**Kick-off: freestanding wood stove for living rooms**

Our dealers need a wood stove for country houses that heat mainly with cordwood and lose power in winter. Owners want to see the fire. We plan 2,000 a year.

**Heat and smoke**
- At least 20 kW at full fire, on a chimney draught of 20 Pa.
- Smoke within the US federal limit for new wood heaters, tested on cordwood.
- No smoke into the room when the owner reloads.
- It takes split logs 400 mm long, laid either way, and up to 250 mm thick.

**Where it stands**
- It connects upward to 6 inch stove pipe, held by three screws.
- It fits a space 900 mm wide, 1,050 mm deep and 900 mm high, with the door shut, the ash container in and the controls at any setting.
- Brick hearths are uneven by up to 10 mm.
- Timber-framed walls stand beside and behind it. The safety test will set the clearances.
- Mass at most 190 kg, for two people with a stair trolley.

**Use**
- The top carries 500 N of pots at full fire.
- The door works with one hand and opens at least 100 degrees.
- The fire is set by hand with at most 20 N, and the setting stays put.
- Ash leaves without being shovelled through the loading door. The container holds at least 10 litres.
- A grounded 115 V socket is at hand. The stove may draw up to 50 W to spread its heat, but must heat without power.
- Lining and other parts that the fire wears out can be replaced at home, through the loading door, with hand tools.

**Our shop**

We are a steel fabrication shop. We have no press tools for single parts, and welding hours are our bottleneck.

## Design

## What the fire and the owner ask

At 75% efficiency, 20 kW burns 20 / 0.75 / 4.1 kWh/kg = 6.5 kg of wood an hour and needs about 11 l/s of air. A draught of 20 Pa drives air at 5.8 m/s. With a flow coefficient of 0.6, the openings must total about 3,200 mm².

The feet carry 164 kg of stove, 500 N of pots and 20 kg of wood. On an uneven hearth two diagonal feet may take it all: 2,300 / 2 = 1,150 N each, or 20 MPa in an M10 stem.

## Choosing the layout

| Question | Chosen | Rejected, and why |
|---|---|---|
| Body | 5 mm welded plate | 8 mm cast panels: 1.3 m² would add about 24 kg and bring 164 kg to 188, against a limit of 190 |
| Burning the smoke | Hot air jets under a baffle | Catalyst: clogs with ash and is one more part for the owner to replace |
| Way out for smoke at reloading | Two flaps in the baffle's rear corners | Sliding plate: ash and warping jam its long faces |
| Holding the flaps | Counterweight | Spring: loses its force in the heat |
| Ash | Plugged hole in a solid floor, drawer below | Grate over a pan: the pan needs a second airtight door, and a leak there fans the fire |

## A box with few seams

The floor turns up at the front and each side wall turns inward, so only the back, the lintel and the top are separate. Six plates make the box, which saves welding. Inside the bricks it is 466 mm wide, and 458 mm between the lips that hold them. Front to back, a log has 431 mm at the tightest place, between the pilot air hood and the rear riser.

The top is 8 mm thick. If a strip only 100 mm wide carried 500 N over the 530 mm span, it would see 62 MPa. At 5 mm it would see 159 MPa, more than mild steel bears at 350 °C.

## Two air paths

**Primary air** enters a 110 x 28 mm hole in the floor, runs through a sill duct and two jamb ducts, and leaves a slot at the top of the door opening. It washes down the pane and keeps soot off. A pivoting plate covers the inlet, and a 14 mm hole in it keeps a minimum flow. A wave washer presses the plate with 110 N. Friction on two faces at a 7.6 mm radius, over a 75 mm arm, gives 2 x 0.3 x 110 x 7.6 / 75 = 7 N at the rod.

**Secondary air** has its own fixed inlet. It warms in a riser and three channels, then leaves four stainless tubes through 95 holes totalling 980 mm². Each tube locks by a notch and a twist at the left. The right end is free, with 22 mm for growth.

## The bypass

Two ports of 102 x 50 mm give 10,200 mm², of which about 9,500 mm² stays free past the rear air tube. The cast handle weighs about 0.6 kg with its centre 71 mm from the rod, so it gives 0.4 N m. The flaps' own weight gives about 0.2 N m. Pointing forward, the handle shuts the flaps; swung to the rear, it opens them by 35 degrees.

Fibre board would chip under the flaps, so they land on 3 mm stainless frames. The board lies 1 mm below the frame's top and only shields it.

## Door, glass and seal

The cast iron door holds a 5 mm glass-ceramic pane in tape, so glass never touches iron. A 12.7 mm rope is squeezed to 10 mm, or 21%. Pushing the grip down sweeps an arm up a ramp, and a quarter turn frees it. As the rope wears, one turn of the handle's thread takes up 1.75 mm.

## Ash, legs and cool sides

The floor stands 256 mm above the hearth. That holds the ash chute and a 104 mm deep drawer, with 102 mm of air below. Side panels hang 27 mm off the walls, and a rear shield guides the blower's air up and over the top.

## Materials and processes

| Pieces | Material | Process at 2,000 a year | What it asks of the shape |
|---|---|---|---|
| Walls, floor, top, ducts, brackets | Mild steel S235, 2 to 12 mm | Laser, brake, MIG weld, paint | Inside radius of one thickness; threads tapped after welding |
| Channels, riser, chute | S235 tube | Saw; openings milled or drilled | Stock sections, round inside corners |
| Side panels | DC01, 1.2 mm | Turret punch, brake | Repeated slots |
| Shield, shelf, drawer, blower housing | DC01, 1.2 and 2 mm | Laser, brake | Corner gaps |
| Air tubes, damper, seat frames, brick retainers | Stainless 304 | Saw, drill and mill, or laser and brake | Room to grow |
| Door, legs, bypass handle | Cast iron | Sand cast, drill; door and legs also milled | Draft, even walls |
| Latch, pivot bush | C45, free-cutting steel | Turn, blacken | Bar sizes |
| Coil grips | Spring steel | Wind, chrome | First turns tight on the rod |

Bought in: 30 firebricks, fibre boards cut to shape, pane, tape, rope, levelling feet, pins, screws, a 39 W fan with speed control, fuse and grounded cord, and a heat-proof glove.

## Order of assembly

1. Weld floor, walls, ducts, lintel, retainers and the parts under the floor.
2. Weld in the air channels, then the top from outside. The air wash has its own roof, so the ducts are already tight. Paint.
3. Through the door opening, fit upper board, damper, baffle, seats in their frames, and tubes. The damper's rod slides in from the left, and its screws are reached through the flue collar.
4. Fit air control, legs and feet.
5. Lay bricks and plug; hang the glazed door.
6. Fit shield, panels, blower, drawer and bypass handle. Test the earth.

## Check against the brief

Seven changes called for below are not in the model yet: a larger air path, a wider box, brick retainers that come off, a damper fastening that still comes loose after firing, a bypass rod that comes out in less room, a damper spine that survives a dropped handle, and a heat-proof glove. All of them hold up its release, since each cures a need missed or not shown, an overload or a risk of burns.

- **20 kW:** missed by calculation. With the air control out, the uncovered part of the inlet and the jets total about 3,800 mm², but the ducts in series take part of the draught. Adding up 1/A², the inlet (2,800 mm²), jamb ports (4,200, twice) and pane slot (3,900) act as one hole of 1,800 mm²; the riser's ports (1,400, twice) and the jets, as one of 700. That gives 20 x 2,500 / 3,200 = 16 kW. Inlet, ports and jamb ducts must grow until this sum reaches 3,200 mm², and then be tested. The latch stands 9 mm from the right duct, so the ducts' new shape has to be worked out together with the wider box.
- **Smoke limit:** to be tested. About 2,000 mm² of slits beside baffle and frames let some smoke pass unburnt; the boards need that play to fit and grow.
- **No smoke at reloading:** to be tested.
- **Logs:** met lengthwise, with 431 mm of depth and an opening 294 mm high and 375 mm wide at the catch. Missed for the thickest logs laid across: a 400 mm log must turn between lips 458 mm apart, so it can be at most √(458² - 400²) = 223 mm thick. For 250 mm the lips must stand √(400² + 250²) = 472 mm apart: the box must be 20 mm wider, and floor bricks, baffle and tubes with it. How the baffle then gets in has to be worked out: it would be 471 mm wide, and the door opening passes a tilted board of about 460 mm.
- **Pipe:** met. Bore 153 mm, three holes.
- **Space:** met. 654 mm wide at rest, and about 815 mm with the bypass handle swung sideways and the door handle lifted; 935 mm deep with the air control out; 806 mm high.
- **Uneven hearth:** met. Screwed out 15 mm, a foot keeps 25 mm of thread.
- **Wall clearances:** to be tested.
- **Mass:** met, 164 kg.
- **Pots:** met, 62 MPa against a yield of about 120 at 350 °C.
- **Door:** met for the angle, 115 degrees. One grip unlatches and swings it, but the push that squeezes the rope isn't shown and must be worked out. It stops where its knuckles meet the hinge lugs, without a cushion; the blow on the cast knuckles needs a sum before release.
- **Air setting:** met by calculation, about 7 N. The same friction holds the level rod where it is set.
- **Ash:** met. 11.7 litres level full, but ash heaps under the chute and must be spread.
- **Power:** met, 39 W. Without power the stove heats by natural draught.
- **Worn parts:** met for bricks, baffle, bypass seats, tubes and frames. Not shown for the damper and the upper board above it: the damper's stainless screws may seize in the stainless rod, and a fastening that still comes loose has to be found. The screws have hexagon heads, which a spanner reaches through the door once tubes and baffle are out; round heads could be reached only from above with the stove pipe off. Missed for the four brick retainers, which are welded in. They must come off and go back through the door, and what then holds them, without a screw that seizes in the fire, has to be worked out. The upper board follows the damper once the bypass rod is drawn out to the left, which takes 620 mm of free room. Where a wall stands nearer, the upper board is missed, and a rod that comes out in less room has to be worked out.
- **Our shop:** met for tools, since no part needs a press tool. Welding hours aren't shown and must be added up from the seams.

Other trade-offs: at full fire the door handle's rod gets hot, so the hand holds the coil grip. The bypass handle gets hot too, so it lifts off and hangs on the rear shield. Left on the rod it would burn the hand, so a heat-proof glove, not in the model yet, must come with the stove. If the handle is dropped shut, the damper's spine may see 91 MPa in shear, but 304 yields in shear at about 53 at 500 °C. The spine must be made stronger or the drop damped, then tested hot.

design.py (build123d, millimetres) builds the pieces and their assembly, and ends with product, the parts list, where each made piece names the folder of its shop programs. Part 1 of 2:

FILE: design.py
"""Freestanding plate-steel wood stove with a cast door, cast legs, a bypass damper and a blower."""
from math import asin, copysign, cos, degrees, pi, radians, sin, tan

from build123d import *


# Firebox. Its datum is the middle of the front face, at the underside of the floor.
STAND = 256
PLATE, DUCT, BRACKET, SKIN = 5, 3, 2, 1.2
HALF, DEPTH, HEIGHT = 270, 582, 504
INSIDE, REAR, CORNER = HALF - PLATE, DEPTH - PLATE, HALF - 2 * PLATE
MOUTH, SILL_Z, LINTEL_Z = 197, 110, 412
LOW_SEAM = [(CORNER, 0), (CORNER, 2 * PLATE), (MOUTH, 75), (MOUTH, SILL_Z)]
HIGH_SEAM = [(MOUTH, LINTEL_Z), (MOUTH, 453), (CORNER, HEIGHT)]
TOP_W, TOP_D, TOP_T, TOP_Y = 603, 616, 8, 280.5
FLUE_Y, FLUE_HOLE = 470, 138
COLLAR_BORE, COLLAR_H = 153, 38  # takes 6 inch stove pipe
COLLAR_HOLE, COLLAR_HOLE_Z, COLLAR_HOLES = 4, 32, (60, 180, 300)

# Ash shelf, side panels and rear shield
SHELF_HALF, SHELF_OUT, SHELF_Z, SHELF_LOW = 246, 141, 33, 8
SHELF_BEVEL, SHELF_RIM, SHELF_DISH, SHELF_BACK = 11.5, 13.5, 14, 26
PANEL_X, PANEL_H, PANEL_FRONT, PANEL_REAR, PANEL_LIP = 298, 484, 45, 589, 273
VENTS, VENT_PITCH, VENT_Y, VENT_ROW, VENT_L, VENT_W, KEYHOLE = 20, 26.7, 59, 189, 52, 7, 22
LIP_VENTS, LIP_VENT_PITCH, LIP_VENT_Y, LIP_VENT_X, LIP_VENT_L, LIP_VENT_W = 8, 31.8, 300, 285, 20, 12
HOOK_X, HOOK_Y, HOOK_W, HOOK_RISE, HOOK_ROOT = 283, 75, 6, 4, 205
SHIELD_HALF, SHIELD_Y, SHIELD_H, SHIELD_LIP, SHIELD_LEAN = 253, 640, 498, 50, 31
SHIELD_SCREWS = [(x, PANEL_H / 2 + z) for x in (-243, 243) for z in (-190, 0, 190)]
PILOT, CLEAR = 3.3, 4.8  # holes for the 4.2 tapping screws
M4, M4_CLEAR, M5, M5_CLEAR, M6, M6_CLEAR, M10 = 4, 4.5, 5, 5.5, 6, 6.6, 10

# Door
DOOR_HALF, DOOR_LOW, DOOR_TOP, DOOR_ARCH, DOOR_CORNER = 235, 81, 459, 760, 25
DOOR_FACE, DOOR_MID, DOOR_BACK, DOOR_EDGE, DRAFT = -28, -17, -4, 10, 1.5
WINDOW_HALF, WINDOW_LOW, WINDOW_TOP, WINDOW_ARCH = 177, 134, 393, 694
PANE_W, PANE_H, PANE_T, WINDOW_Z = 386, 286, 5, (WINDOW_LOW + WINDOW_TOP) / 2
PANE_LAP = 12  # at the crown and at the handle, where it leaves a wall beside the thread
PANE_X, PANE_Z = WINDOW_HALF + PANE_LAP - PANE_W / 2, WINDOW_TOP + PANE_LAP - PANE_H / 2
TAPE, LAND, ROPE, GROOVE_IN, GROOVE_W, GROOVE_Y = 2, -9, 12.7, 10.5, 12, -10  # tape squeezed 25%, rope 21%
HINGE_X, HINGE_ZS, HINGE_HOLE, HINGE_PIN = -251, (151, 369), 8.2, 8
KNUCKLE_H, KNUCKLE_FACE, KNUCKLE_X = 40, -33, (-265, -212)
LUG_T, LUG_R, LUG_HOLE, LUG_LEAN, DOOR_SWING = 12, 8.5, 8.4, 20, 115
FORK_GAP, FORK_FLOOR, FORK_END, FORK_R = 13, -26.5, -235.5, 5.5
PIN_HEAD, PIN_DOME, PIN_L, CLIP_GROOVE, CLIP_W, CLIP_AT = 15, 6, 44, 6, 0.75, KNUCKLE_H + 1.5  # groove for a DIN 6799 ring
HANDLE_X, HANDLE_Z, HANDLE_D, HANDLE_PITCH, HANDLE_BEND = 204, 273, 12, 1.75, 18
HANDLE_IN, HANDLE_OUT, HANDLE_CRANK, HANDLE_SLOPE, HANDLE_DROP, HANDLE_THREAD = 10, -60, 49, 30, 108, 42
CRANK = Vector(HANDLE_CRANK * cos(radians(HANDLE_SLOPE)), HANDLE_OUT, -HANDLE_CRANK * sin(radians(HANDLE_SLOPE)))
LATCH_D, LATCH_FROM, LATCH_L, LATCH_PIN_Y, LATCH_ARM_Y, LATCH_ARM, SPRING_PIN = 18, -3, 31, 3, 20, 8, 4
LATCH_BORE, LATCH_DEPTH, CATCH_Z, LATCH_TURN = 12.1, 14, 20, 203.5
LONG_STRIP, SHORT_STRIP, STRIP_W, STRIP_OFF = (250, (-105, 0, 105)), (100, (-40, 40)), 20, 9
PANE_TAP, PANE_DRILL = 9, (3.3, 12)
LONG_STRIPS = [Pos(PANE_X, PANE_Z) * Rot(Z=a) * Pos(0, side / 2 + STRIP_OFF) for a, side in ((0, PANE_H), (180, PANE_H), (90, PANE_W))]
SHORT_STRIPS = [Pos(PANE_X + PANE_W / 2 + STRIP_OFF, HANDLE_Z + z) * Rot(Z=-90) for z in (-65, 65)]
PANE_SCREWS = [(at * Pos(x, 0)).position for places, (_, holes) in ((LONG_STRIPS, LONG_STRIP), (SHORT_STRIPS, SHORT_STRIP)) for at in places for x in holes]

# Coil grips: wire, pitch, and the coil's radius at each turn. The first three turns are sprung onto the rod.
DOOR_COIL = 3.5, 4.5, (7.6, 7.6, 7.6, 8, 8.5, 9.5, 10.5, 12, 13.5, 15.5, 17.5, 19.5, 21, 22.5, 23, 23, 22, 20, 17, 13, 8)
AIR_COIL = 2, 2.6, (3.9, 3.9, 3.9, 5, 7, 8.5, 9, 8.5, 7, 5)
DOOR_GRIP_AT, AIR_GRIP_AT = 12.5, 18  # below the handle's elbow; from the air rod's end

# Legs, from the outer corner of the pad. Rows: height, how far the faces stand out, corner radius, level wall.
LEG_X, LEG_YS, PAD, PAD_T, PAD_HOLES = 250, (10, 569), 53, 9, (-16, -39)
LEG_TOP, FOOT_H, TOE_Z, FOOT_AT = STAND - TOP_T, 4, 35, 32
LEG_ROWS = [(TOE_Z, 58.5, 2, 9), (58, 44.5, 2, 7), (81, 39, 2, 6), (107, 42.5, 3, 6), (141, 51, 14, 6), (176, 55.5, 24, 6), (205, 48, 22, 7), (228, 28, 12, 10), (LEG_TOP, 0, 2, 12)]
LEG_INSIDE = [(19, FOOT_H), (14.5, TOE_Z), (12.5, 62), (14, 105), (2, 150), (-24, 188), (-PAD, 208)]
SOLE, FOOT_STEM = 46, 40

# Primary air
DUCT_Y, JAMB_X, ROOF_Z, WASH_LIP, HOOD_Z, HOOD_L = 60, 222, HEIGHT - 8, (13, 405.5), 75, 45
INLET_AT, INLET, JAMB_PORT, JAMB_PORT_AT = (-20, 35), (110, 28), (38, 56), (31, 208)
PIVOT, AIR_ARM, AIR_STROKE = (85, 48), 75, 30
WAVE_H = 1.2  # the wave washer, as fitted; the screw tightens on the bush
BUSH_D, BUSH_L, BUSH_FLANGE, BUSH_BORE = 10, BRACKET + WAVE_H, (20, 2.3), 5.3
AIR_X, AIR_Z, AIR_D, AIR_ENDS, AIR_STOP = 137, -19, 10, (-148, 190), 3
AIR_NECK, AIR_NECK_L, AIR_PIN = 6, 50, 6
GUIDE_Y, GUIDE_X, TONGUE_X, TONGUE_W = (75, 150), (100, 168), 152, 12
GUIDE_SCREWS = [(112, 97), (112, 128)]
AIR_STOP_Y = GUIDE_Y[1] + AIR_STROKE + AIR_STOP / 2

# Secondary air
BOX_W, BOX_H, BOX_R, CHANNEL_Z, CHANNEL_FRONT, PORT = 38, 76, 5, 391, 119, (64, 24)
TUBE_D, TUBE_WALL, TUBE_L, TUBE_SEAT, TUBE_LOCK, JET_SPAN = 25.4, 1.5, 480, 26, 30, 420
SWING_SEAT = 27  # in the right channel, where a tube tilts on its way in and out
TUBE_FIRST, TUBE_PITCH, SLOPE = (171, 407.5), 82.5, 3
TUBES = [(TUBE_FIRST[0] + k * TUBE_PITCH * cos(radians(SLOPE)), TUBE_FIRST[1] - k * TUBE_PITCH * sin(radians(SLOPE))) for k in range(4)]
JETS = [(30, 3.7), (30, 3.9), (20, 3.3), (15, 3.3)]
KEY_W, KEY_R, NOTCH_W, KEYWAY_W, KEYWAY_L = 4, 10.5, 8, 3.5, 9
KEY_X = -(INSIDE - BOX_W + DUCT / 2)
SWING_SEATS = [(y, z - CHANNEL_Z + (SWING_SEAT - TUBE_SEAT) / 2) for y, z in TUBES]

# Baffle and bypass seats, along the slope from the front tube's crown
BAFFLE = Pos(0, *TUBE_FIRST) * Rot(X=-SLOPE) * Pos(0, 0, TUBE_D / 2)
BAFFLE_HALF, BAFFLE_FRONT, BAFFLE_REAR, SHOULDER, EAR = 225.5, -79, 365, -51, 12
SEAT_W, SEAT_L, SEAT_T, SEAT_PORT, SEAT_RIM, SEAT_CORNER_GAP = 145, 150, 24, (102, 50), 23, 0.5
BLOCK_T, BLOCK_PLAY, BLOCK_PORT_L, BLOCK_RIM = 20, 1, 78, 18  # the fibre board under each seat frame
LEDGE_W, LEDGE_Y = 22, (REAR - BOX_W - BAFFLE.position.Y) / cos(radians(SLOPE))

# Bypass
ROD_D, ROD_Y, ROD_Z, ROD_ENDS, ROD_TILT, ROD_FLAT, FLAT_END = 12, VENT_Y + 16 * VENT_PITCH, 448, (-339, 280), 7, 3, -317
LEVER_X, LEVER_L, LEVER_W, LEVER_H, LEVER_TAB, LEVER_PIN, LEVER_SEAT = -332, 135, 26, 26, 8, 6, 6.2
DAMPER_SCREWS, DAMPER_SWING, FLAP_X, FLAP_W, FLAP_L = (-55, 55), 35, BAFFLE_HALF - SEAT_W / 2, 122, 81
WEB_Y, SPINE_FRONT, SPINE_W, SPINE_ENDS = -14, -7.5, 33, (1.5 - INSIDE, FLAP_X + FLAP_W / 2)
ROD_PIN, ROD_PIN_X = 3, -HALF - 2.5  # pin and spine hold the rod at the left wall only, so that it is free to grow
TAIL_W, TAIL_KNEE, TAIL_BEND = 40, 34, 13

# Lining and ash
BRICK_T, BRICK_W, LONG, SHORT, NARROW, FRONT_W, PLUG_GAP = 32, 102, 229, 203, 64, 67, 96
BRICK_X, BRICK_Y, FLOOR_Y = INSIDE - BRICK_T / 2, REAR - BRICK_T / 2, REAR - BOX_W - 1
COURSE_Z = PLATE + SHORT + 4  # leaves room for the weld under each retainer
SIDE_RETAINER, REAR_RETAINER, LIP_UP, LIP_DOWN = (380, 244), (150, 36), 30, 20  # whole length, and that of the hanging lip
RETAINER_X, RETAINER_Y = BOX_H / 2 + 1 + BRICK_W, REAR - BRICK_T - 2 * BRICK_W
BOARD_W, BOARD_L, BOARD_T, BOARD_Z, BOARD_YS = 470, 432, 13, HEIGHT - 14, (150, 330)
BOARD_LAP, BOARD_HOOK, BOARD_POCKET, BOARD_SLIDE = 30, 24, 3, 50
ASH_AT, ASH_HOLE, CHUTE, CHUTE_L = (PLUG_GAP / 2, FLOOR_Y - 3.5 * BRICK_W), 70, 80, 40
LOOP_D, LOOP_W, LOOP_H, LOOP_R = 5, 40, 22, 8
SPIGOT_W, SPIGOT_LEG, SPIGOT_LEAD, PLUG_WELD = ASH_HOLE - 3, 22, 24, 12
DRAWER_HALF, DRAWER_Z, DRAWER_LOW, DRAWER_Y, DRAWER_RAKE = 130, -50, -153, (84, 464), 30
SUPPORT_X, RAIL_Y, RAIL_L, RAIL_GAP = LEG_X - PAD - 8, 305, 450, 2

# Blower, from the middle of the shield's outer face
BLOWER_Z, BLOWER_HALF, BLOWER = 176, 110, [(0, 64), (40, 64), (106, -2), (28, -80), (3, -55)]
BLOWER_SCREWS = [(x, z) for x in (-124, 124) for z in (-35, 45)]
CONTROLS = Plane((0, 67, -41), x_dir=(1, 0, 0), z_dir=(0, 1, -1)).offset(SKIN / 2)
SPEED_X, FAN_SCREWS, GLAND_AT, EARTH_AT, FUSE_AT = -88, (-45, 45), (42, 30), (22, -10), (72, 8)
FAN_RISE, OUTLET, OUTLET_Z = 35, (130, 54), 34  # the fan blows upward through the shield
GRILLE_X, GRILLE_PITCH, GRILLE_SLOTS = 20, 10, 16  # over fan and motor only: the wiring at the left end has a closed roof
CLINCH_HOLE = 5.4  # for M4 self-clinching nuts
HOLDER_AT, HOLDER_SCREWS, PLUG_AT = (-190, 400), (-12, 12), (40, 830)

LOW, HIGH = (Align.CENTER, Align.CENTER, Align.MIN), (Align.CENTER, Align.CENTER, Align.MAX)


def section(t, *corners):
    """Sheet of thickness t folded along a mid-line, with inside radii of one thickness."""
    with BuildSketch() as sheet:
        with BuildLine():
            FilletPolyline(*corners, radius=1.5 * t)
        trace(line_width=t)
    return sheet.sketch


def both_sides(half):
    """The points of a symmetric outline, from those of its right half."""
    return [*half, *[(-x, y) for x, y in reversed(half)]]


def across(y):
    """The upright plane at depth y; it faces the front."""
    return Plane.XZ.offset(-y)


def arch(half, low, top, radius, corners, inset=0):
    with BuildSketch() as outline:
        with Locations((0, top - radius)):
            Circle(radius - inset)
        with Locations((0, low + inset)):
            Rectangle(2 * (half - inset), radius, align=(Align.CENTER, Align.MIN), mode=Mode.INTERSECT)
        for level, r in enumerate(corners):
            fillet([v for v in outline.vertices() if abs(v.X) > half - inset - 1 and (v.Y > top - half) == level], r - inset)
    return outline.sketch


def door_outline(inset=0):
    return arch(DOOR_HALF, DOOR_LOW, DOOR_TOP, DOOR_ARCH, (DOOR_CORNER, DOOR_CORNER), inset)


# ---- Firebox

def make_floor():
    with BuildPart() as floor:
        with BuildSketch(Plane.YZ):
            add(section(PLATE, (PLATE / 2, SILL_Z), (PLATE / 2, PLATE / 2), (REAR, PLATE / 2)))
        extrude(amount=INSIDE, both=True)
        with BuildSketch(Plane.XZ):
            Polygon(*LOW_SEAM, (HALF, SILL_Z), (HALF, 0))
            mirror(about=Plane.YZ)
        extrude(amount=-2 * PLATE, mode=Mode.SUBTRACT)
        with BuildSketch():  # air inlets, ash hole and threads
            with Locations(INLET_AT):
                RectangleRounded(*INLET, 5)
            with Locations((0, REAR - BOX_W / 2)):
                SlotOverall(*PORT)
            with Locations(ASH_AT):
                RectangleRounded(ASH_HOLE, ASH_HOLE, 3)
            with Locations(PIVOT, *GUIDE_SCREWS):
                Circle(M5 / 2)
        extrude(amount=PLATE, mode=Mode.SUBTRACT)
    return floor.part


def make_right_wall(latch=True):
    with BuildPart() as wall:
        with BuildSketch():
            add(section(PLATE, (MOUTH, PLATE / 2), (HALF - PLATE / 2, PLATE / 2), (HALF - PLATE / 2, DEPTH)))
        extrude(amount=HEIGHT)
        with BuildSketch(Plane.XZ):
            Polygon(*LOW_SEAM, (MOUTH - 1, SILL_Z), (MOUTH - 1, 0))
            Polygon(*HIGH_SEAM, (MOUTH - 1, HEIGHT), (MOUTH - 1, LINTEL_Z))
            if latch:
                with Locations((MOUTH, HANDLE_Z)):
                    RectangleRounded(40, LATCH_D + 8, 5)
        extrude(amount=-2 * PLATE, mode=Mode.SUBTRACT)
        with Locations(Plane.YZ * Pos(ROD_Y, ROD_Z)):
            Hole(ROD_D / 2 + 0.25)
    return wall.part


def make_left_wall():
    return mirror(make_right_wall(latch=False), Plane.YZ)


def make_plate(width, length, t, corner=0):
    with BuildPart() as plate:
        Box(width, length, t, align=LOW)
        if corner:
            fillet(plate.edges().filter_by(Axis.Z), corner)
    return plate.part


def make_back_wall():
    return make_plate(2 * INSIDE, HEIGHT, PLATE)


def make_lintel():
    with BuildPart() as lintel:
        with BuildSketch():
            Polygon(*both_sides(HIGH_SEAM))
        extrude(amount=PLATE)
    return lintel.part


def make_top():
    with BuildPart() as top:
        add(make_plate(TOP_W, TOP_D, TOP_T, 9))
        with Locations((0, FLUE_Y - TOP_Y)):
            Hole(FLUE_HOLE / 2)
    return top.part


def make_collar():
    with BuildPart() as collar:
        Cylinder(COLLAR_BORE / 2 + DUCT, COLLAR_H, align=LOW)
        Hole(COLLAR_BORE / 2)
        with Locations(*[Rot(Z=a) * Pos(COLLAR_BORE / 2, 0, COLLAR_HOLE_Z) * Rot(Y=90) for a in COLLAR_HOLES]):
            Cylinder(COLLAR_HOLE / 2, 4 * DUCT, mode=Mode.SUBTRACT)
    return collar.part


def make_hinge_lug():
    flank = Vector(-LUG_R, 0).rotate(Axis.Z, -LUG_LEAN)
    root = (flank.X + (-DOOR_MID - flank.Y) * tan(radians(LUG_LEAN)), -DOOR_MID)
    with BuildPart() as lug:
        with BuildSketch():
            Circle(LUG_R)
            Polygon((LUG_R, 0), (LUG_R, -DOOR_MID), root, (flank.X, flank.Y), (0, 0))
        extrude(amount=LUG_T)
        Hole(LUG_HOLE / 2)
    return lug.part


def make_catch():
    # Ramp, land and stop for the latch arm, about the handle's axis
    land, stop = LATCH_ARM_Y - LATCH_ARM / 2, LATCH_ARM / 2
    with BuildPart() as catch:
        with BuildSketch():
            Polygon((-26, PLATE), (14, PLATE), (14, land + 10), (stop, land + 10), (stop, land), (-4, land), (-26, land - 5.5))
        extrude(amount=TOP_T)
    return catch.part


# ---- Air ducts

def make_sill_duct():
    with BuildPart() as sill:
        with BuildSketch(Plane.YZ):
            add(section(DUCT, (DUCT_Y - DUCT / 2, PLATE), (DUCT_Y - DUCT / 2, SILL_Z - DUCT / 2), (PLATE, SILL_Z - DUCT / 2)))
        extrude(amount=JAMB_X, both=True)
        with Locations(Plane.XZ * Pos(0, HOOD_Z)):
            Hole(6)
    return sill.part


def make_jamb_duct():
    with BuildPart() as jamb:
        with BuildSketch():
            add(section(DUCT, (JAMB_X + DUCT / 2, PLATE), (JAMB_X + DUCT / 2, DUCT_Y - DUCT / 2), (INSIDE, DUCT_Y - DUCT / 2)))
        extrude(amount=(ROOF_Z - PLATE) / 2, both=True)
        chamfer(jamb.edges().filter_by(Axis.X).group_by(Axis.Y)[0], PLATE)
        with BuildSketch(Plane.YZ.offset(JAMB_X)):
            with Locations(JAMB_PORT_AT, (JAMB_PORT_AT[0], -JAMB_PORT_AT[1])):
                RectangleRounded(*JAMB_PORT, 5)
        extrude(amount=DUCT, mode=Mode.SUBTRACT)
    return jamb.part


def make_air_wash():
    """Its roof also closes the jamb ducts, so that all the air ducts are welded tight before the top goes on."""
    back, roof = DUCT_Y - DUCT / 2, ROOF_Z + DUCT / 2
    with BuildPart() as wash:
        with BuildSketch(Plane.YZ):
            add(section(DUCT, (PLATE, roof), (back, roof), (back, 431), WASH_LIP))
        extrude(amount=JAMB_X, both=True)
        with BuildSketch(Plane.XY.offset(ROOF_Z)):
            Polygon(*both_sides([(CORNER, PLATE), (INSIDE, 2 * PLATE), (INSIDE, DUCT_Y), (JAMB_X + DUCT, DUCT_Y), (JAMB_X + DUCT, DUCT_Y - 3 * DUCT)]))
        extrude(amount=DUCT)
    return wash.part


def make_box_tube(width, height, length):
    with BuildPart() as tube:
        with BuildSketch():
            RectangleRounded(width, height, BOX_R)
            offset(amount=-DUCT, mode=Mode.SUBTRACT)
        extrude(amount=length)
    return tube.part


def make_pilot_hood():
    return make_box_tube(BOX_H, BOX_W, HOOD_L)


def make_end_cap():
    """Its ear keeps the baffle from sliding forward."""
    with BuildPart() as cap:
        with BuildSketch():
            RectangleRounded(BOX_W - DUCT, BOX_H - DUCT, BOX_R - DUCT / 2)
            with Locations((-BOX_W / 2, BOX_H / 2)):
                RectangleRounded(2 * EAR, 30, 3)
        extrude(amount=DUCT / 2, both=True)
    return cap.part


def make_baffle_ledge():
    return make_plate(2 * (INSIDE - BOX_W - PLATE), LEDGE_W, PLATE)


def make_pilot_cap():
    with BuildPart() as cap:
        add(make_plate(BOX_H - DUCT, BOX_W - DUCT, DUCT, BOX_R - DUCT / 2))
        with GridLocations(36, 0, 2, 1):
            Hole(3)
    return cap.part


def make_riser():
    return make_box_tube(BOX_H, BOX_W, CHANNEL_Z - BOX_H / 2 - PLATE)


def make_rear_channel():
    with BuildPart() as channel:
        with Locations(Plane.ZY.offset(-INSIDE)):
            add(make_box_tube(BOX_H, BOX_W, 2 * INSIDE))
        with BuildSketch():
            Polygon(*both_sides([(INSIDE - BOX_W - 1, -BOX_W / 2 - 1), (INSIDE + 1, BOX_W / 2 + 1)]))
        extrude(amount=BOX_H, both=True, mode=Mode.INTERSECT)
        with BuildSketch():
            SlotOverall(*PORT)
        extrude(amount=-BOX_H, mode=Mode.SUBTRACT)
    return channel.part


def keyed_seat():
    with BuildSketch() as seat:
        Circle(TUBE_SEAT / 2)
        with Locations((-KEY_R, 0)):
            Rectangle(TUBE_SEAT, KEY_W, align=(Align.MAX, Align.CENTER), mode=Mode.SUBTRACT)
        fillet(seat.vertices().group_by(Axis.X)[0], 1.6)
    return seat.sketch

def make_right_channel(keyed=False):
    """About its own centre line; y is the depth in the firebox."""
    with BuildPart() as channel:
        with Locations(across(REAR)):
            add(make_box_tube(BOX_W, BOX_H, REAR - CHANNEL_FRONT))
        split(bisect_by=Plane((BOX_W / 2, REAR, 0), z_dir=(1, -1, 0)))
        with BuildSketch(Plane.YZ):
            with Locations(*[(y, z - CHANNEL_Z) for y, z in TUBES] if keyed else SWING_SEATS):
                add(keyed_seat()) if keyed else Circle(SWING_SEAT / 2)
        extrude(amount=-BOX_W, mode=Mode.SUBTRACT)
    return channel.part


def make_left_channel():
    return mirror(make_right_channel(keyed=True), Plane.YZ)


def make_air_tube(jets, jet_d):
    with BuildPart() as tube:
        with BuildSketch(Plane.YZ):
            Circle(TUBE_D / 2)
            Circle(TUBE_D / 2 - TUBE_WALL, mode=Mode.SUBTRACT)
        extrude(amount=TUBE_L / 2, both=True)
        with BuildSketch():
            with GridLocations(JET_SPAN / jets, 0, jets, 1):
                Circle(jet_d / 2)
            with Locations((-TUBE_L / 2, 0)):
                RectangleRounded(2 * (TUBE_L / 2 + KEY_X) + KEYWAY_W, NOTCH_W, 1.5)
            with Locations((KEY_X, KEYWAY_L / 2)):
                SlotCenterToCenter(KEYWAY_L, KEYWAY_W, rotation=90)
        extrude(amount=TUBE_D, mode=Mode.SUBTRACT)
    return tube.part

# ---- Air control

def make_air_plate():
    with BuildPart() as plate:
        with BuildSketch() as outline:
            Polygon((-166, -32), (-42, -32), (AIR_ARM + 11, -9), (AIR_ARM + 11, 9), (0, 16), (-166, 6))
            fillet(outline.vertices(), 5)
        extrude(amount=-BRACKET)
        Hole(BUSH_D / 2 + 0.15)
        with Locations((AIR_ARM, 0)):
            Hole(AIR_PIN / 2 + 0.1)
        with Locations(Vector(INLET_AT) - Vector(PIVOT)):
            Hole(7)  # minimum air
    return plate.part


def make_pin(d, length):
    with BuildPart() as pin:
        Cylinder(d / 2, length, align=LOW)
    return pin.part


def make_air_pin():
    return make_pin(AIR_PIN, -AIR_Z)


def make_pivot_bush():
    with BuildPart() as bush:
        Cylinder(BUSH_FLANGE[0] / 2, BUSH_FLANGE[1], align=HIGH)
        Cylinder(BUSH_D / 2, BUSH_L, align=LOW)
        Hole(BUSH_BORE / 2)
    return bush.part


def make_air_rod():
    """Stainless, so that little heat reaches the grip."""
    with BuildPart() as rod:
        with BuildSketch():
            tip, end = AIR_ENDS
            Polygon((0, tip), (AIR_NECK / 2 - 0.5, tip), (AIR_NECK / 2, tip + 0.5), (AIR_NECK / 2, tip + AIR_NECK_L), (AIR_D / 2, tip + AIR_NECK_L + 2), (AIR_D / 2, end), (0, end))
        revolve(axis=Axis.Y)
        with Locations((0, AIR_STOP_Y)):
            Hole(AIR_STOP / 2)
    return rod.part


def make_air_fork():
    """Its slot drives the plate's pin; its tongue runs in the guide and keeps the rod from turning."""
    pin_x, front = PIVOT[0] + AIR_ARM, PIVOT[1] - 10
    with BuildPart() as fork:
        with BuildSketch():
            with Locations((AIR_X - 8, front)):
                Rectangle(pin_x - AIR_X + 20, GUIDE_Y[0] - front, align=Align.MIN)
            with Locations((TONGUE_X, GUIDE_Y[0])):
                Rectangle(TONGUE_W, AIR_STROKE + 10, align=(Align.CENTER, Align.MIN))
            with Locations((pin_x - 3, PIVOT[1])):
                SlotCenterToCenter(10, AIR_PIN + 0.4, mode=Mode.SUBTRACT)
        extrude(amount=DUCT)
    return fork.part


def make_air_guide():
    front, rear, t = GUIDE_Y[0] + BRACKET / 2, GUIDE_Y[1] - BRACKET / 2, BRACKET
    with BuildPart() as guide:
        with BuildSketch(Plane.YZ.offset(GUIDE_X[0])):
            add(section(t, (front, AIR_Z - 9), (front, -t / 2), (rear, -t / 2), (rear, AIR_Z - 9)))
        extrude(amount=GUIDE_X[1] - GUIDE_X[0])
        with BuildSketch(Plane.XZ):
            with Locations((AIR_X, AIR_Z)):
                Circle(AIR_D / 2 + 0.2)
            with Locations((TONGUE_X, AIR_Z + (AIR_D + DUCT) / 2)):
                Rectangle(TONGUE_W + 1, DUCT + 0.6)
        extrude(amount=-GUIDE_Y[1], mode=Mode.SUBTRACT)
        with Locations(*GUIDE_SCREWS):
            Hole(M5_CLEAR / 2)
    return guide.part


def half_turns(radii):
    """A coil is wound half a turn at a time."""
    return [r for a, b in zip(radii, (*radii[1:], radii[-1])) for r in (a, (a + b) / 2)]


def make_coil(wire, pitch, radii):
    points, x = [], radii[0]
    for k, r in enumerate(half_turns(radii)):
        centre = x - r * (-1) ** k
        points += [(centre + r * cos(pi * a), r * sin(pi * a), pitch * a / 2) for a in (k + i / 6 for i in range(6))]
        x = 2 * centre - x
    with BuildPart() as coil:
        with BuildLine():
            path = Spline(*points, (x, 0, pitch * len(radii)))
        with BuildSketch(Plane(path @ 0, z_dir=path % 0)):
            Circle(wire / 2)
        sweep(is_frenet=True)
    return coil.part


# ---- Bypass

def make_bypass_rod():
    with BuildPart() as rod:
        with Locations(Plane.YZ.offset(ROD_ENDS[0])):
            add(make_pin(ROD_D, ROD_ENDS[1] - ROD_ENDS[0]))
        with Locations((FLAT_END, 0, ROD_FLAT)):
            Box(30, ROD_D, ROD_D, align=(Align.MAX, Align.CENTER, Align.MIN), mode=Mode.SUBTRACT)
        with Locations((LEVER_X, 0)):
            Hole(LEVER_SEAT / 2)
        with Locations(*[(x, 0) for x in DAMPER_SCREWS]):
            Hole(M6 / 2)
        with Locations((ROD_PIN_X, 0)):
            Hole(ROD_PIN / 2)
    return rod.part


def make_damper():
    # A spine on the rod, two flaps that lie on the seat frames, and two tails that meet the rear channel when it is open
    tilt, tip, slope = radians(ROD_TILT), radians(DAMPER_SWING - ROD_TILT), radians(SLOPE)
    spine, lean = (ROD_D + DUCT) / 2, tip - radians(TAIL_BEND)
    seat = TUBE_FIRST[1] - (ROD_Y - TUBE_FIRST[0]) * tan(slope) + (TUBE_D / 2 + SEAT_T + DUCT / 2) / cos(slope) - ROD_Z
    flap = [Vector(y, seat - y * tan(slope)) for y in (-FLAP_L, WEB_Y)] + [Vector(WEB_Y, spine / cos(tilt) + WEB_Y * tan(tilt))]
    tail = (ROD_Z - CHANNEL_Z - BOX_H / 2 + spine * cos(tip) - TAIL_KNEE * sin(tip) - DUCT / 2 * cos(lean)) / sin(lean)
    knee, sides = Vector(TAIL_KNEE, spine), [Plane.YZ.offset(x) for x in (-FLAP_X, FLAP_X)]
    with BuildPart() as damper:
        with BuildSketch(*sides):
            add(section(DUCT, *[p.rotate(Axis.Z, -ROD_TILT) for p in flap], (0, spine)))
        extrude(amount=FLAP_W / 2, both=True)
        with BuildSketch(*sides):
            add(section(DUCT, (SPINE_FRONT + SPINE_W, spine), knee, knee + Vector(tail, 0).rotate(Axis.Z, TAIL_BEND)))
        extrude(amount=TAIL_W / 2, both=True)
        with Locations((SPINE_ENDS[0], SPINE_FRONT, spine - DUCT / 2)):
            Box(SPINE_ENDS[1] - SPINE_ENDS[0], SPINE_W, DUCT, align=Align.MIN)
        with Locations(*[(x, 0) for x in DAMPER_SCREWS]):
            Hole(M6_CLEAR / 2)
    return damper.part


def make_seat_frame():
    # The flap's closing stop and sealing face. Its sides stand on the rear tube and its back on the ledge, clear of the board inside
    side, back, top, bend = (SEAT_W - DUCT) / 2, SEAT_L - DUCT / 2, SEAT_T - DUCT / 2, 2 * DUCT
    with BuildPart() as frame:
        with BuildSketch(Plane.XZ):
            add(section(DUCT, *both_sides([(side, 0), (side, top)])))
        extrude(amount=bend - SEAT_L)
        with BuildSketch(Plane.YZ):
            add(section(DUCT, (0, top), (back, top), (back, 0)))
        extrude(amount=SEAT_W / 2 - bend, both=True)
        with BuildSketch():  # below the bends, sides and back run on and close the corners
            with Locations((0, back)):
                Rectangle(SEAT_W, DUCT)
            with GridLocations(2 * side, 0, 2, 1):
                Rectangle(DUCT, SEAT_L - DUCT - SEAT_CORNER_GAP, align=(Align.CENTER, Align.MIN))
        extrude(amount=SEAT_T - bend)
        with BuildSketch():
            with Locations((0, SEAT_RIM)):
                RectangleRounded(*SEAT_PORT, DUCT, align=(Align.CENTER, Align.MIN))
        extrude(amount=SEAT_T, mode=Mode.SUBTRACT)
    return frame.part


def handle_casting():
    with BuildPart() as handle:
        with BuildSketch() as block:
            with Locations((0, -10)):
                RectangleRounded(LEVER_W, LEVER_L - 10, 4, align=(Align.CENTER, Align.MAX))
        extrude(amount=LEVER_TAB - LEVER_H, taper=DRAFT)
        with BuildSketch():
            add(block.sketch)
            with Locations((0, -6)):
                RectangleRounded(17, 30, 5)
        extrude(amount=LEVER_TAB, taper=DRAFT)
        fillet(handle.edges().group_by(Axis.Z)[0] + handle.edges().group_by(Axis.Z)[-1], 2)
    return handle.part


def make_bypass_handle():
    with BuildPart() as handle:
        add(handle_casting())
        Hole(LEVER_PIN / 2)
    return handle.part


def make_handle_holder():
    with BuildPart() as holder:
        with BuildSketch(Plane.YZ):
            add(section(BRACKET, (BRACKET / 2, 10), (BRACKET / 2, -14), (22, -14), (22, -42)))
        extrude(amount=22, both=True)
        with Locations(Plane.XZ * Pos(0, -34)):
            Hole(LEVER_PIN / 2 + 0.5)
        with Locations(*[Plane.XZ * Pos(x, 0) for x in HOLDER_SCREWS]):
            Hole(CLEAR / 2, 2 * BRACKET)
    return holder.part


# ---- Door

def door_casting():
    face, mid, back = across(DOOR_FACE), across(DOOR_MID), across(DOOR_BACK)
    front, rear = DOOR_MID - DOOR_FACE, DOOR_BACK - DOOR_MID
    with BuildPart() as knuckle:
        with BuildSketch(mid):
            with Locations((KNUCKLE_X[0] - 1, 0)):
                Rectangle(KNUCKLE_X[1] - KNUCKLE_X[0] + 1, KNUCKLE_H, align=(Align.MIN, Align.CENTER))
        extrude(amount=20, both=True, taper=DRAFT)
        with BuildSketch() as plan:
            Polygon((KNUCKLE_X[0], KNUCKLE_FACE), (0, KNUCKLE_FACE), (0, DOOR_BACK), (KNUCKLE_X[0], DOOR_BACK))
            fillet(plan.vertices().group_by(Axis.X)[0].sort_by(Axis.Y)[0], DOOR_MID - KNUCKLE_FACE)
            fillet(plan.vertices().group_by(Axis.Y)[-1].sort_by(Axis.X)[0], rear - 0.1)
        extrude(amount=KNUCKLE_H, both=True, mode=Mode.INTERSECT)
    with BuildPart() as door:
        extrude(mid * door_outline(), front, taper=DRAFT)
        fillet(door.edges().group_by(Axis.Y)[0], DOOR_EDGE)
        extrude(mid * door_outline(), -rear, taper=DRAFT)
        with Locations(*[(0, 0, z) for z in HINGE_ZS]):
            add(knuckle.part)
        extrude(face * arch(WINDOW_HALF, WINDOW_LOW, WINDOW_TOP, WINDOW_ARCH, (12, 20)), -front, taper=DRAFT, mode=Mode.SUBTRACT)
        # Rope groove, land for the strips and recess for the pane
        groove = [extrude(back * door_outline(GROOVE_IN + s * GROOVE_W / 2), DOOR_BACK - GROOVE_Y, taper=-s * DRAFT, mode=Mode.PRIVATE) for s in (-1, 1)]
        add(groove[0] - groove[1], mode=Mode.SUBTRACT)
        extrude(back * door_outline(GROOVE_IN + GROOVE_W / 2 + 4), DOOR_BACK - LAND, taper=DRAFT, mode=Mode.SUBTRACT)
        with BuildSketch(across(LAND)):
            with Locations((PANE_X, PANE_Z)):
                RectangleRounded(PANE_W + 7, PANE_H + 7, 4)
        extrude(amount=LAND - DOOR_MID, taper=DRAFT, mode=Mode.SUBTRACT)
        groove_floor, land, seat = (door.faces().filter_by(Plane.XZ).filter_by_position(Axis.Y, y - 0.1, y + 0.1)[0] for y in (GROOVE_Y, LAND, DOOR_MID))
        fillet(groove_floor.edges() + land.outer_wire().edges() + seat.outer_wire().edges(), 2.5)
    return door.part


def make_door():
    with BuildPart() as door:
        add(door_casting())
        with BuildSketch(across(DOOR_BACK)):
            with Locations(*[(FORK_END, z) for z in HINGE_ZS]):
                RectangleRounded(45, FORK_GAP, FORK_R, align=(Align.MAX, Align.CENTER))
        extrude(amount=DOOR_BACK - FORK_FLOOR, mode=Mode.SUBTRACT)
        with Locations((HINGE_X, DOOR_MID, WINDOW_Z)):
            Hole(HINGE_HOLE / 2)
        with Locations(Plane.XZ * Pos(HANDLE_X, HANDLE_Z)):
            Hole(HANDLE_D / 2)  # M12
        with Locations(*[across(LAND) * Pos(at) for at in PANE_SCREWS]):
            Cylinder(M4 / 2, PANE_TAP, align=LOW, mode=Mode.SUBTRACT)
            Cylinder(PANE_DRILL[0] / 2, PANE_DRILL[1], align=LOW, mode=Mode.SUBTRACT)
    return door.part


def make_strip(length, holes):
    with BuildPart() as strip:
        with BuildSketch():
            with Locations((0, -5)):
                RectangleRounded(length, STRIP_W, 2)
            with Locations(*[(x, 0) for x in holes]):
                Circle(M4_CLEAR / 2, mode=Mode.SUBTRACT)
        extrude(amount=-SKIN)
    return strip.part


def make_hinge_pin():
    with BuildPart() as pin:
        with BuildSketch(Plane.XZ):
            with BuildLine():
                Polyline((0, PIN_DOME), (0, -PIN_L), (HINGE_PIN / 2 - 0.5, -PIN_L), (HINGE_PIN / 2, 0.5 - PIN_L), (HINGE_PIN / 2, 0), (PIN_HEAD / 2, 0))
                TangentArc((0, PIN_DOME), (PIN_HEAD / 2, 0), tangent=(1, 0))
            make_face()
            with Locations((CLIP_GROOVE / 2, -CLIP_AT)):
                Rectangle(2, CLIP_W, align=(Align.MIN, Align.MAX), mode=Mode.SUBTRACT)
        revolve(axis=Axis.Z)
    return pin.part


def make_door_handle():
    with BuildPart() as handle:
        with BuildLine():
            FilletPolyline((0, HANDLE_IN, 0), (0, HANDLE_OUT, 0), CRANK, CRANK - Vector(0, 0, HANDLE_DROP), radius=HANDLE_BEND)
        with BuildSketch(across(HANDLE_IN)):
            Circle(HANDLE_D / 2)
        sweep()
        with Locations(Plane.YZ * Pos(LATCH_PIN_Y, 0)):
            Hole(SPRING_PIN / 2)
    return handle.part


def make_latch():
    # Along z, which points into the firebox
    with BuildPart() as latch:
        with Locations((0, 0, LATCH_FROM)):
            Cylinder(LATCH_D / 2, LATCH_L, align=LOW)
            chamfer(latch.edges().filter_by(GeomType.CIRCLE), 0.5)
            Cylinder(LATCH_BORE / 2, LATCH_DEPTH, align=LOW, mode=Mode.SUBTRACT)
        with Locations(Plane.YZ * Pos(0, LATCH_PIN_Y)):
            Hole(SPRING_PIN / 2)
        with Locations(Plane.XZ * Pos(0, LATCH_ARM_Y)):
            Hole(LATCH_ARM / 2)
    return latch.part


# ---- Legs

def leg_body(rows, ruled=False):
    """A loft of squares that stand out by each row's size, rounded at the outer corner."""
    with BuildPart() as body:
        for z, out, radius in rows:
            with BuildSketch(Plane.XY.offset(z)) as square:
                with Locations((out, out)):
                    Rectangle(150, 150, align=Align.MAX)
                fillet(square.vertices().sort_by(Axis((0, 0, 0), (1, 1, 0)))[-1], radius)
        loft(ruled=ruled)
    return body.part


def leg_outline(grow=0):
    """All that lies outside the leg's two inner edges."""
    edge = [(x - grow, z) for x, z in LEG_INSIDE]
    with BuildPart() as outline:
        for plane, mode in ((Plane.XZ, Mode.ADD), (Plane.YZ, Mode.INTERSECT)):
            with BuildSketch(plane):
                with BuildLine():
                    Spline(*edge)
                    Polyline(edge[-1], (edge[-1][0], STAND), (80, STAND), (80, FOOT_H), edge[0])
                make_face()
            extrude(amount=120, both=True, mode=mode)
    return outline.part


def leg_hollow():
    with BuildPart() as hollow:
        add(leg_body([(z, out - wall, max(r - 5, 3)) for z, out, r, wall in LEG_ROWS]))
        split(bisect_by=Plane.XY.offset(LEG_TOP - PAD_T), keep=Keep.BOTTOM)
    return hollow.part


def leg_blank():
    with BuildPart() as blank:
        add(leg_body([row[:3] for row in LEG_ROWS]))
        with BuildPart():
            add(leg_body([(FOOT_H, SOLE, LEG_ROWS[0][2]), LEG_ROWS[0][:3]], ruled=True))
            with Locations((53, 53)):
                Cylinder(40, STAND, mode=Mode.INTERSECT)  # the toe is solid, and round behind
        add(leg_outline(), mode=Mode.INTERSECT)
    return blank.part


def make_leg():
    with BuildPart() as leg:
        add(leg_blank())
        add(leg_hollow(), mode=Mode.SUBTRACT)
        with Locations(*[(d, d, LEG_TOP) for d in PAD_HOLES]):
            Hole(M6_CLEAR / 2, PAD_T + 1)
        with Locations((FOOT_AT, FOOT_AT, FOOT_H)):
            Cylinder(M10 / 2, TOE_Z, align=LOW, mode=Mode.SUBTRACT)
    return leg.part


def make_leg_plate():
    with BuildPart() as plate:
        with Locations((-PAD / 2, -PAD / 2)):
            add(make_plate(PAD, PAD, TOP_T, 4))
        with Locations(*[(d, d) for d in PAD_HOLES]):
            Hole(M6 / 2)
    return plate.part


# ---- Shelf, panels and shield

def make_ash_shelf():
    """One blank: a dish that is open at both ends, between two side rims that are mitred to the front one."""
    t, low = BRACKET, SHELF_Z - SHELF_DISH
    rim = [(SHELF_BEVEL + SHELF_RIM + SHELF_DISH, low), (SHELF_BEVEL + SHELF_RIM, SHELF_Z), (SHELF_BEVEL, SHELF_Z), (0, SHELF_Z - SHELF_BEVEL), (0, SHELF_LOW)]
    x, front, rear, gap = SHELF_HALF - rim[0][0], rim[0][0] - SHELF_OUT, -SHELF_BACK - SHELF_DISH, 1.5 * t * tan(pi / 8)
    dish, side, root, relief = x + SHELF_DISH - gap, x + SHELF_DISH + gap, gap - SHELF_BACK, 2 * t - SHELF_BACK
    lengthwise = Plane.YZ, [(0, SHELF_Z), (-SHELF_BACK, SHELF_Z), (rear, low), *[(d - SHELF_OUT, z) for d, z in rim]], [
        (x + 50 - gap, front - 50), (x - gap, front), (x - gap, rear), (dish, -SHELF_BACK), (dish, root)]
    crosswise = Plane.XZ, both_sides([(SHELF_HALF - d, z) for d, z in reversed(rim[2:])]), [
        (dish, root), (dish, relief), (side, relief), (side, front - SHELF_DISH), (x + 50, front - 50 + gap), (x + 50, 0)]
    with BuildPart() as shelf:
        for plane, profile, plan in (lengthwise, crosswise):
            with BuildLine(plane.offset(-HALF - 50), mode=Mode.PRIVATE) as line:
                Polyline(*profile)
                fillet(line.vertices(), 1.5 * t)
            with BuildSketch(mode=Mode.PRIVATE) as trim:
                Polygon(*both_sides(plan))
            skin = Shell.extrude(line.wire(), plane.z_dir * 700) & extrude(trim.sketch, 50, both=True, mode=Mode.PRIVATE)
            thicken(skin.faces(), t / 2, both=True)
    return shelf.part


def make_side_panel():
    """As it hangs on the right, about its mid-height; turned over, it is the left one."""
    half, step = PANEL_H / 2 - SKIN / 2, SHIELD_HALF + 2
    with BuildPart() as panel:
        with BuildSketch():
            add(section(SKIN, (HALF + 1, 2 * PLATE), (PANEL_X, PANEL_FRONT), (PANEL_X, PANEL_REAR), (step, PANEL_REAR), (step, SHIELD_Y + 1.5 * SKIN), (step - 21, SHIELD_Y + 1.5 * SKIN)))
        extrude(amount=half - 1.5 * SKIN, both=True)
        with BuildSketch(across(PANEL_FRONT + 3)):
            add(section(SKIN, (PANEL_LIP, half), (PANEL_X, half), (PANEL_X, -half), (PANEL_LIP, -half)))
        extrude(amount=PANEL_FRONT - PANEL_REAR + 7)
        with BuildSketch(Plane.YZ.offset(PANEL_X)):
            with Locations((VENT_Y + VENT_PITCH * (VENTS - 1) / 2, 0)), GridLocations(VENT_PITCH, 2 * VENT_ROW, VENTS, 2):
                SlotOverall(VENT_L, VENT_W, rotation=90)
            with Locations((ROD_Y, PANEL_H / 2 - ROD_Z)):
                Circle(KEYHOLE / 2)
        extrude(amount=SKIN, both=True, mode=Mode.SUBTRACT)
        with BuildSketch():
            with Locations((LIP_VENT_X, LIP_VENT_Y)), GridLocations(0, LIP_VENT_PITCH, 1, LIP_VENTS):
                SlotOverall(LIP_VENT_L, LIP_VENT_W, rotation=90)
            with Locations((HOOK_X, HOOK_Y)):
                Rectangle(HOOK_W + 1, DUCT + 1)
        extrude(amount=PANEL_H, both=True, mode=Mode.SUBTRACT)
        with Locations(*[across(SHIELD_Y) * Pos(x, z - PANEL_H / 2) for x, z in SHIELD_SCREWS if x > 0]):
            Hole(CLEAR / 2, 5)
    return panel.part

def make_panel_hook(root, depth):
    # The panel's lip lies on the arm, and the prong stands in its slot
    with BuildPart() as hook:
        with BuildSketch():
            with Locations((HOOK_X + HOOK_W / 2, 0)):
                Rectangle(HOOK_X + HOOK_W / 2 - root, depth, align=Align.MAX)
                Rectangle(HOOK_W, HOOK_RISE, align=(Align.MAX, Align.MIN))
        extrude(amount=DUCT / 2, both=True)
    return hook.part


def make_upper_hook():
    return make_panel_hook(HALF, 24)


def make_lower_hook():
    return make_panel_hook(HOOK_ROOT, 10)


def make_shield_rail():
    x, y = SHIELD_HALF - BRACKET / 2, SHIELD_Y - BRACKET / 2
    with BuildPart() as rail:
        with BuildSketch():
            add(section(BRACKET, (x, DEPTH), (x, y), (x - 20, y)))
        extrude(amount=PANEL_H / 2 + 12, both=True)
        with Locations(*[across(y) * Pos(x, z - PANEL_H / 2) for x, z in SHIELD_SCREWS if x > 0]):
            Hole(PILOT / 2, BRACKET)
    return rail.part

def make_rear_shield():
    lean = radians(SHIELD_LEAN)
    with BuildPart() as shield:
        with BuildSketch(Plane.YZ):
            add(section(SKIN, (SKIN / 2, 0), (SKIN / 2, SHIELD_H), (SKIN / 2 - SHIELD_LIP * sin(lean), SHIELD_H + SHIELD_LIP * cos(lean))))
        extrude(amount=SHIELD_HALF, both=True)
        fillet(shield.edges().filter_by(lambda e: e.length < 1.5 * SKIN).group_by(Axis.Z)[-1], 6)
        with BuildSketch(Plane.XZ):
            with Locations(*SHIELD_SCREWS):
                Circle(CLEAR / 2)
            with Locations(*[(x, BLOWER_Z + z) for x, z in BLOWER_SCREWS]):
                Circle(CLINCH_HOLE / 2)
            with Locations(*[(HOLDER_AT[0] + x, HOLDER_AT[1]) for x in HOLDER_SCREWS]):
                Circle(PILOT / 2)
            with Locations((0, BLOWER_Z + OUTLET_Z)):
                Rectangle(*OUTLET)
        extrude(amount=-SKIN, mode=Mode.SUBTRACT)
    return shield.part


# ---- Lining and ash

def make_brick_retainer(length, middle):
    """A shelf, stitch welded to the wall. Its middle lip hangs in front of the lower course, and its outer lips stand in front of the upper one."""
    t, front, outer = BRACKET, BRICK_T + 1.5 * BRACKET, (length - middle) / 2 - 1.5 * BRACKET
    with BuildPart() as retainer:
        Box(length, BRICK_T - t, t, align=(Align.CENTER, Align.MIN, Align.MIN))
        for x, width, tip in ((-length / 2, outer, t + LIP_UP), (-middle / 2, middle, -LIP_DOWN), (length / 2 - outer, outer, t + LIP_UP)):
            with BuildSketch(Plane.YZ.offset(x)):
                add(section(t, (0, t / 2), (front, t / 2), (front, tip)))
            extrude(amount=width)
    return retainer.part


def make_board_bracket():
    with BuildPart() as bracket:
        with BuildSketch(Plane.XZ):
            add(section(DUCT, (6, HEIGHT - BOARD_Z), (6, -DUCT / 2), (-BOARD_LAP, -DUCT / 2)))
        extrude(amount=BOARD_HOOK / 2, both=True)
    return bracket.part


def make_drawer_support():
    stop = DRAWER_Y[1] + (DRAWER_Z - DRAWER_LOW) * tan(radians(DRAWER_RAKE)) + SKIN / 2 / cos(radians(DRAWER_RAKE))
    with BuildPart() as support:
        with BuildSketch(across(DUCT_Y)):
            add(section(BRACKET, *both_sides([(SUPPORT_X, 0), (SUPPORT_X, DRAWER_Z - BRACKET / 2)])))
        extrude(amount=-500)
        with BuildSketch():
            RectangleRounded(2 * DRAWER_HALF + 6, 2 * stop, 4)
        extrude(amount=2 * DRAWER_Z, mode=Mode.SUBTRACT)
    return support.part


def make_drawer_rail():
    """Lies over the drawer's rim and keeps the drawer level as it comes out."""
    x, z = SUPPORT_X - BRACKET, DRAWER_Z + SKIN + RAIL_GAP + BRACKET / 2
    with BuildPart() as rail:
        with BuildSketch(Plane.XZ):
            add(section(BRACKET, (x, z + 20), (x, z), (DRAWER_HALF + 4, z)))
        extrude(amount=RAIL_L / 2, both=True)
    return rail.part


def make_ash_drawer():
    rim, low, rake, r = DRAWER_Z + SKIN / 2, DRAWER_LOW, tan(radians(DRAWER_RAKE)), 1.5 * SKIN
    front, rear, flare = *DRAWER_Y, (rim - low) * rake
    with BuildPart() as drawer:
        with BuildSketch(Plane.XZ):
            add(section(SKIN, *both_sides([(DRAWER_HALF + 18, rim), (DRAWER_HALF, rim), (DRAWER_HALF, low)])))
        extrude(amount=-DEPTH)
        with BuildSketch(Plane.YZ * Pos((front + rear) / 2, 0)):
            half = (rear - front) / 2
            edge = [(half + (z - low) * rake - 0.9, z) for z in (low + r + 1, rim - r)]
            Polygon(*both_sides([(half - 2, low - 1), (half - 2, low + r), *edge, (edge[1][0], rim + 1)]))
        extrude(amount=HALF, both=True, mode=Mode.INTERSECT)
        with BuildSketch(Plane.YZ):
            add(section(SKIN, (2, rim - 16), (2, rim), (front - flare, rim), (front, low), (rear, low), (rear + flare + 3 * rake, rim + 3)))
        extrude(amount=DRAWER_HALF - r, both=True)
        with BuildSketch(Plane.YZ):  # the end walls reach the sides, and the corners are welded
            with Locations(*[Pos(y + s * flare / 2, (rim + low) / 2) * Rot(Z=-s * DRAWER_RAKE) for y, s in ((front, -1), (rear, 1))]):
                Rectangle(SKIN, (rim - low) / cos(radians(DRAWER_RAKE)) - 6)
        extrude(amount=DRAWER_HALF - SKIN / 2 - 0.2, both=True)
    return drawer.part


def make_ash_chute():
    return make_box_tube(CHUTE, CHUTE, CHUTE_L)


def make_plug_lid():
    return make_plate(ASH_HOLE + 16, ASH_HOLE + 16, PLATE, 12)


def make_plug_spigot():
    """A channel, plug welded under the lid, so that no bead comes near the seat. Its legs lean in and taper, and lead it into the hole."""
    half, lead, bend = SPIGOT_W / 2, radians(SPIGOT_LEAD), 1.5 * DUCT / tan(radians(45 - SPIGOT_LEAD / 2))
    corner = (half - 2 * DUCT + bend, -DUCT / 2)
    tip = (corner[0] - (bend + SPIGOT_LEG) * sin(lead), corner[1] - (bend + SPIGOT_LEG) * cos(lead))
    with BuildPart() as spigot:
        with BuildSketch(Plane.XZ):
            add(section(DUCT, *both_sides([tip, corner])))
        extrude(amount=half, both=True)
        with BuildSketch(*[Plane(Rot(Z=a) * Pos(tip[0], 0, tip[1]) * Rot(Y=SPIGOT_LEAD) * Plane.YZ.location) for a in (0, 180)]):
            Polygon((half - SPIGOT_LEG * tan(lead), 0), (half, 0), (half, SPIGOT_LEG))
            mirror(about=Plane.YZ)
        extrude(amount=DUCT, both=True, mode=Mode.SUBTRACT)
        Hole(PLUG_WELD / 2)
    return spigot.part


def make_plug_loop():
    with BuildPart() as loop:
        with BuildLine(Plane.XZ):
            FilletPolyline(*both_sides([(LOOP_W / 2, 0), (LOOP_W / 2, LOOP_H)]), radius=LOOP_R)
        with BuildSketch(Pos(LOOP_W / 2, 0)):
            Circle(LOOP_D / 2)
        sweep()
    return loop.part


# ---- Blower

def make_blower_housing():
    grille = Plane((GRILLE_X, *(Vector(BLOWER[1]) + Vector(BLOWER[2])) / 2)[:3], x_dir=(1, 0, 0), z_dir=(0, 1, 1))
    with BuildPart() as housing:
        with BuildSketch(Plane.YZ):
            add(section(SKIN, *BLOWER))
        extrude(amount=BLOWER_HALF, both=True)
        with BuildSketch(grille):
            with GridLocations(GRILLE_PITCH, 0, GRILLE_SLOTS, 1):
                SlotOverall(72, 6, rotation=90)
        with BuildSketch(CONTROLS):
            with Locations((SPEED_X, 0)):
                Circle(5.1)
            with Locations(*[(x, 0) for x in FAN_SCREWS]):
                Circle(M4_CLEAR / 2)
        extrude(amount=2 * SKIN, both=True, mode=Mode.SUBTRACT)
    return housing.part


def make_right_blower_end(inlet=False):
    with BuildPart() as end:
        with BuildSketch():
            add(section(SKIN, (BLOWER_HALF + 22, SKIN / 2), (BLOWER_HALF + SKIN / 2, SKIN / 2), (BLOWER_HALF + SKIN / 2, 120)))
        extrude(amount=100, both=True)
        with BuildSketch(Plane.YZ):
            Polygon(*BLOWER, (0, BLOWER[-1][1]))
            offset(amount=SKIN / 2, kind=Kind.INTERSECTION)
        extrude(amount=HALF, mode=Mode.INTERSECT)
        with Locations(*[Plane.XZ * Pos(x, z) for x, z in BLOWER_SCREWS if x > 0]):
            Hole(CLEAR / 2)
        for at, d in ((GLAND_AT, 16.2), (FUSE_AT, 12.2), (EARTH_AT, M4_CLEAR)) if inlet else ():
            with Locations(Plane.YZ * Pos(at)):
                Hole(d / 2)
    return end.part


def make_left_blower_end():
    return mirror(make_right_blower_end(inlet=True), Plane.YZ)


# ---- Bought parts

def make_screw(d, length, head_d, head_h, hexagon=False):
    with BuildPart() as screw:
        with BuildSketch():
            RegularPolygon(head_d / 2, 6, major_radius=False) if hexagon else Circle(head_d / 2)
        extrude(amount=head_h)
        if not hexagon:
            fillet(screw.edges().sort_by(Axis.Z)[-1], head_h / 2)
        Cylinder(d / 2, length, align=HIGH)
    return screw.part


def make_ring(bore, outside, t, hexagon=False):
    with BuildPart() as ring:
        with BuildSketch():
            RegularPolygon(outside / 2, 6, major_radius=False) if hexagon else Circle(outside / 2)
        extrude(amount=t)
        Hole(bore / 2)
    return ring.part


def make_clinch_nut():
    with BuildPart() as nut:
        Cylinder(7.9 / 2, 2, align=LOW)
        Cylinder(CLINCH_HOLE / 2, 0.9, align=HIGH)
        Hole(M4 / 2)
    return nut.part


def make_retaining_ring():
    with BuildPart() as ring:
        add(make_ring(CLIP_GROOVE, 12, 0.7))
        Box(12, 5.3, 2, align=(Align.MAX, Align.CENTER, Align.CENTER), mode=Mode.SUBTRACT)
    return ring.part


def make_levelling_foot():
    with BuildPart() as foot:
        Cylinder(16, FOOT_H, align=LOW)
        chamfer(foot.edges().sort_by(Axis.Z)[-1], 2)
        Cylinder(M10 / 2, FOOT_H + FOOT_STEM, align=LOW)
    return foot.part


def make_pane_tape():
    """Folded round the pane's edge, and drawn unsqueezed."""
    with BuildPart() as tape:
        Box(PANE_W + 2 * TAPE, PANE_H + 2 * TAPE, PANE_T + 2 * TAPE)
        Box(PANE_W, PANE_H, PANE_T, mode=Mode.SUBTRACT)
        Box(PANE_W - 20, PANE_H - 20, 20, mode=Mode.SUBTRACT)
    return tape.part


def make_rope():
    path = door_outline(GROOVE_IN).wire()
    with BuildPart() as rope:
        with BuildSketch(Plane(path @ 0, z_dir=path % 0)):
            Circle(ROPE / 2)
        sweep(path=path)
    return rope.part


def make_baffle():
    nose, tongue, notch = INSIDE - BOX_W - EAR - 2, BAFFLE_HALF - SEAT_W - 0.5, BAFFLE_REAR - SEAT_L - 0.5
    with BuildPart() as baffle:
        with BuildSketch():
            Polygon(*both_sides([(nose, BAFFLE_FRONT), (nose, SHOULDER), (BAFFLE_HALF, SHOULDER), (BAFFLE_HALF, notch), (tongue, notch), (tongue, BAFFLE_REAR)]))
        extrude(amount=BRICK_T)
    return baffle.part


def make_upper_board():
    # Its notches pass up over the brackets; drawn forward, it drops onto them with its pockets, which keep it in place
    with BuildPart() as board:
        add(make_plate(BOARD_W, BOARD_L, BOARD_T))
        with Locations((0, FLUE_Y - TOP_Y)):
            Hole(90)
        for ahead, depth in ((0, BOARD_POCKET), (BOARD_SLIDE, BOARD_T)):
            with Locations(*[(x, y - TOP_Y - ahead) for x in (-BOARD_W / 2, BOARD_W / 2) for y in BOARD_YS]):
                Box(2 * (BOARD_LAP + 3), BOARD_HOOK + 6, depth, align=LOW, mode=Mode.SUBTRACT)
    return board.part
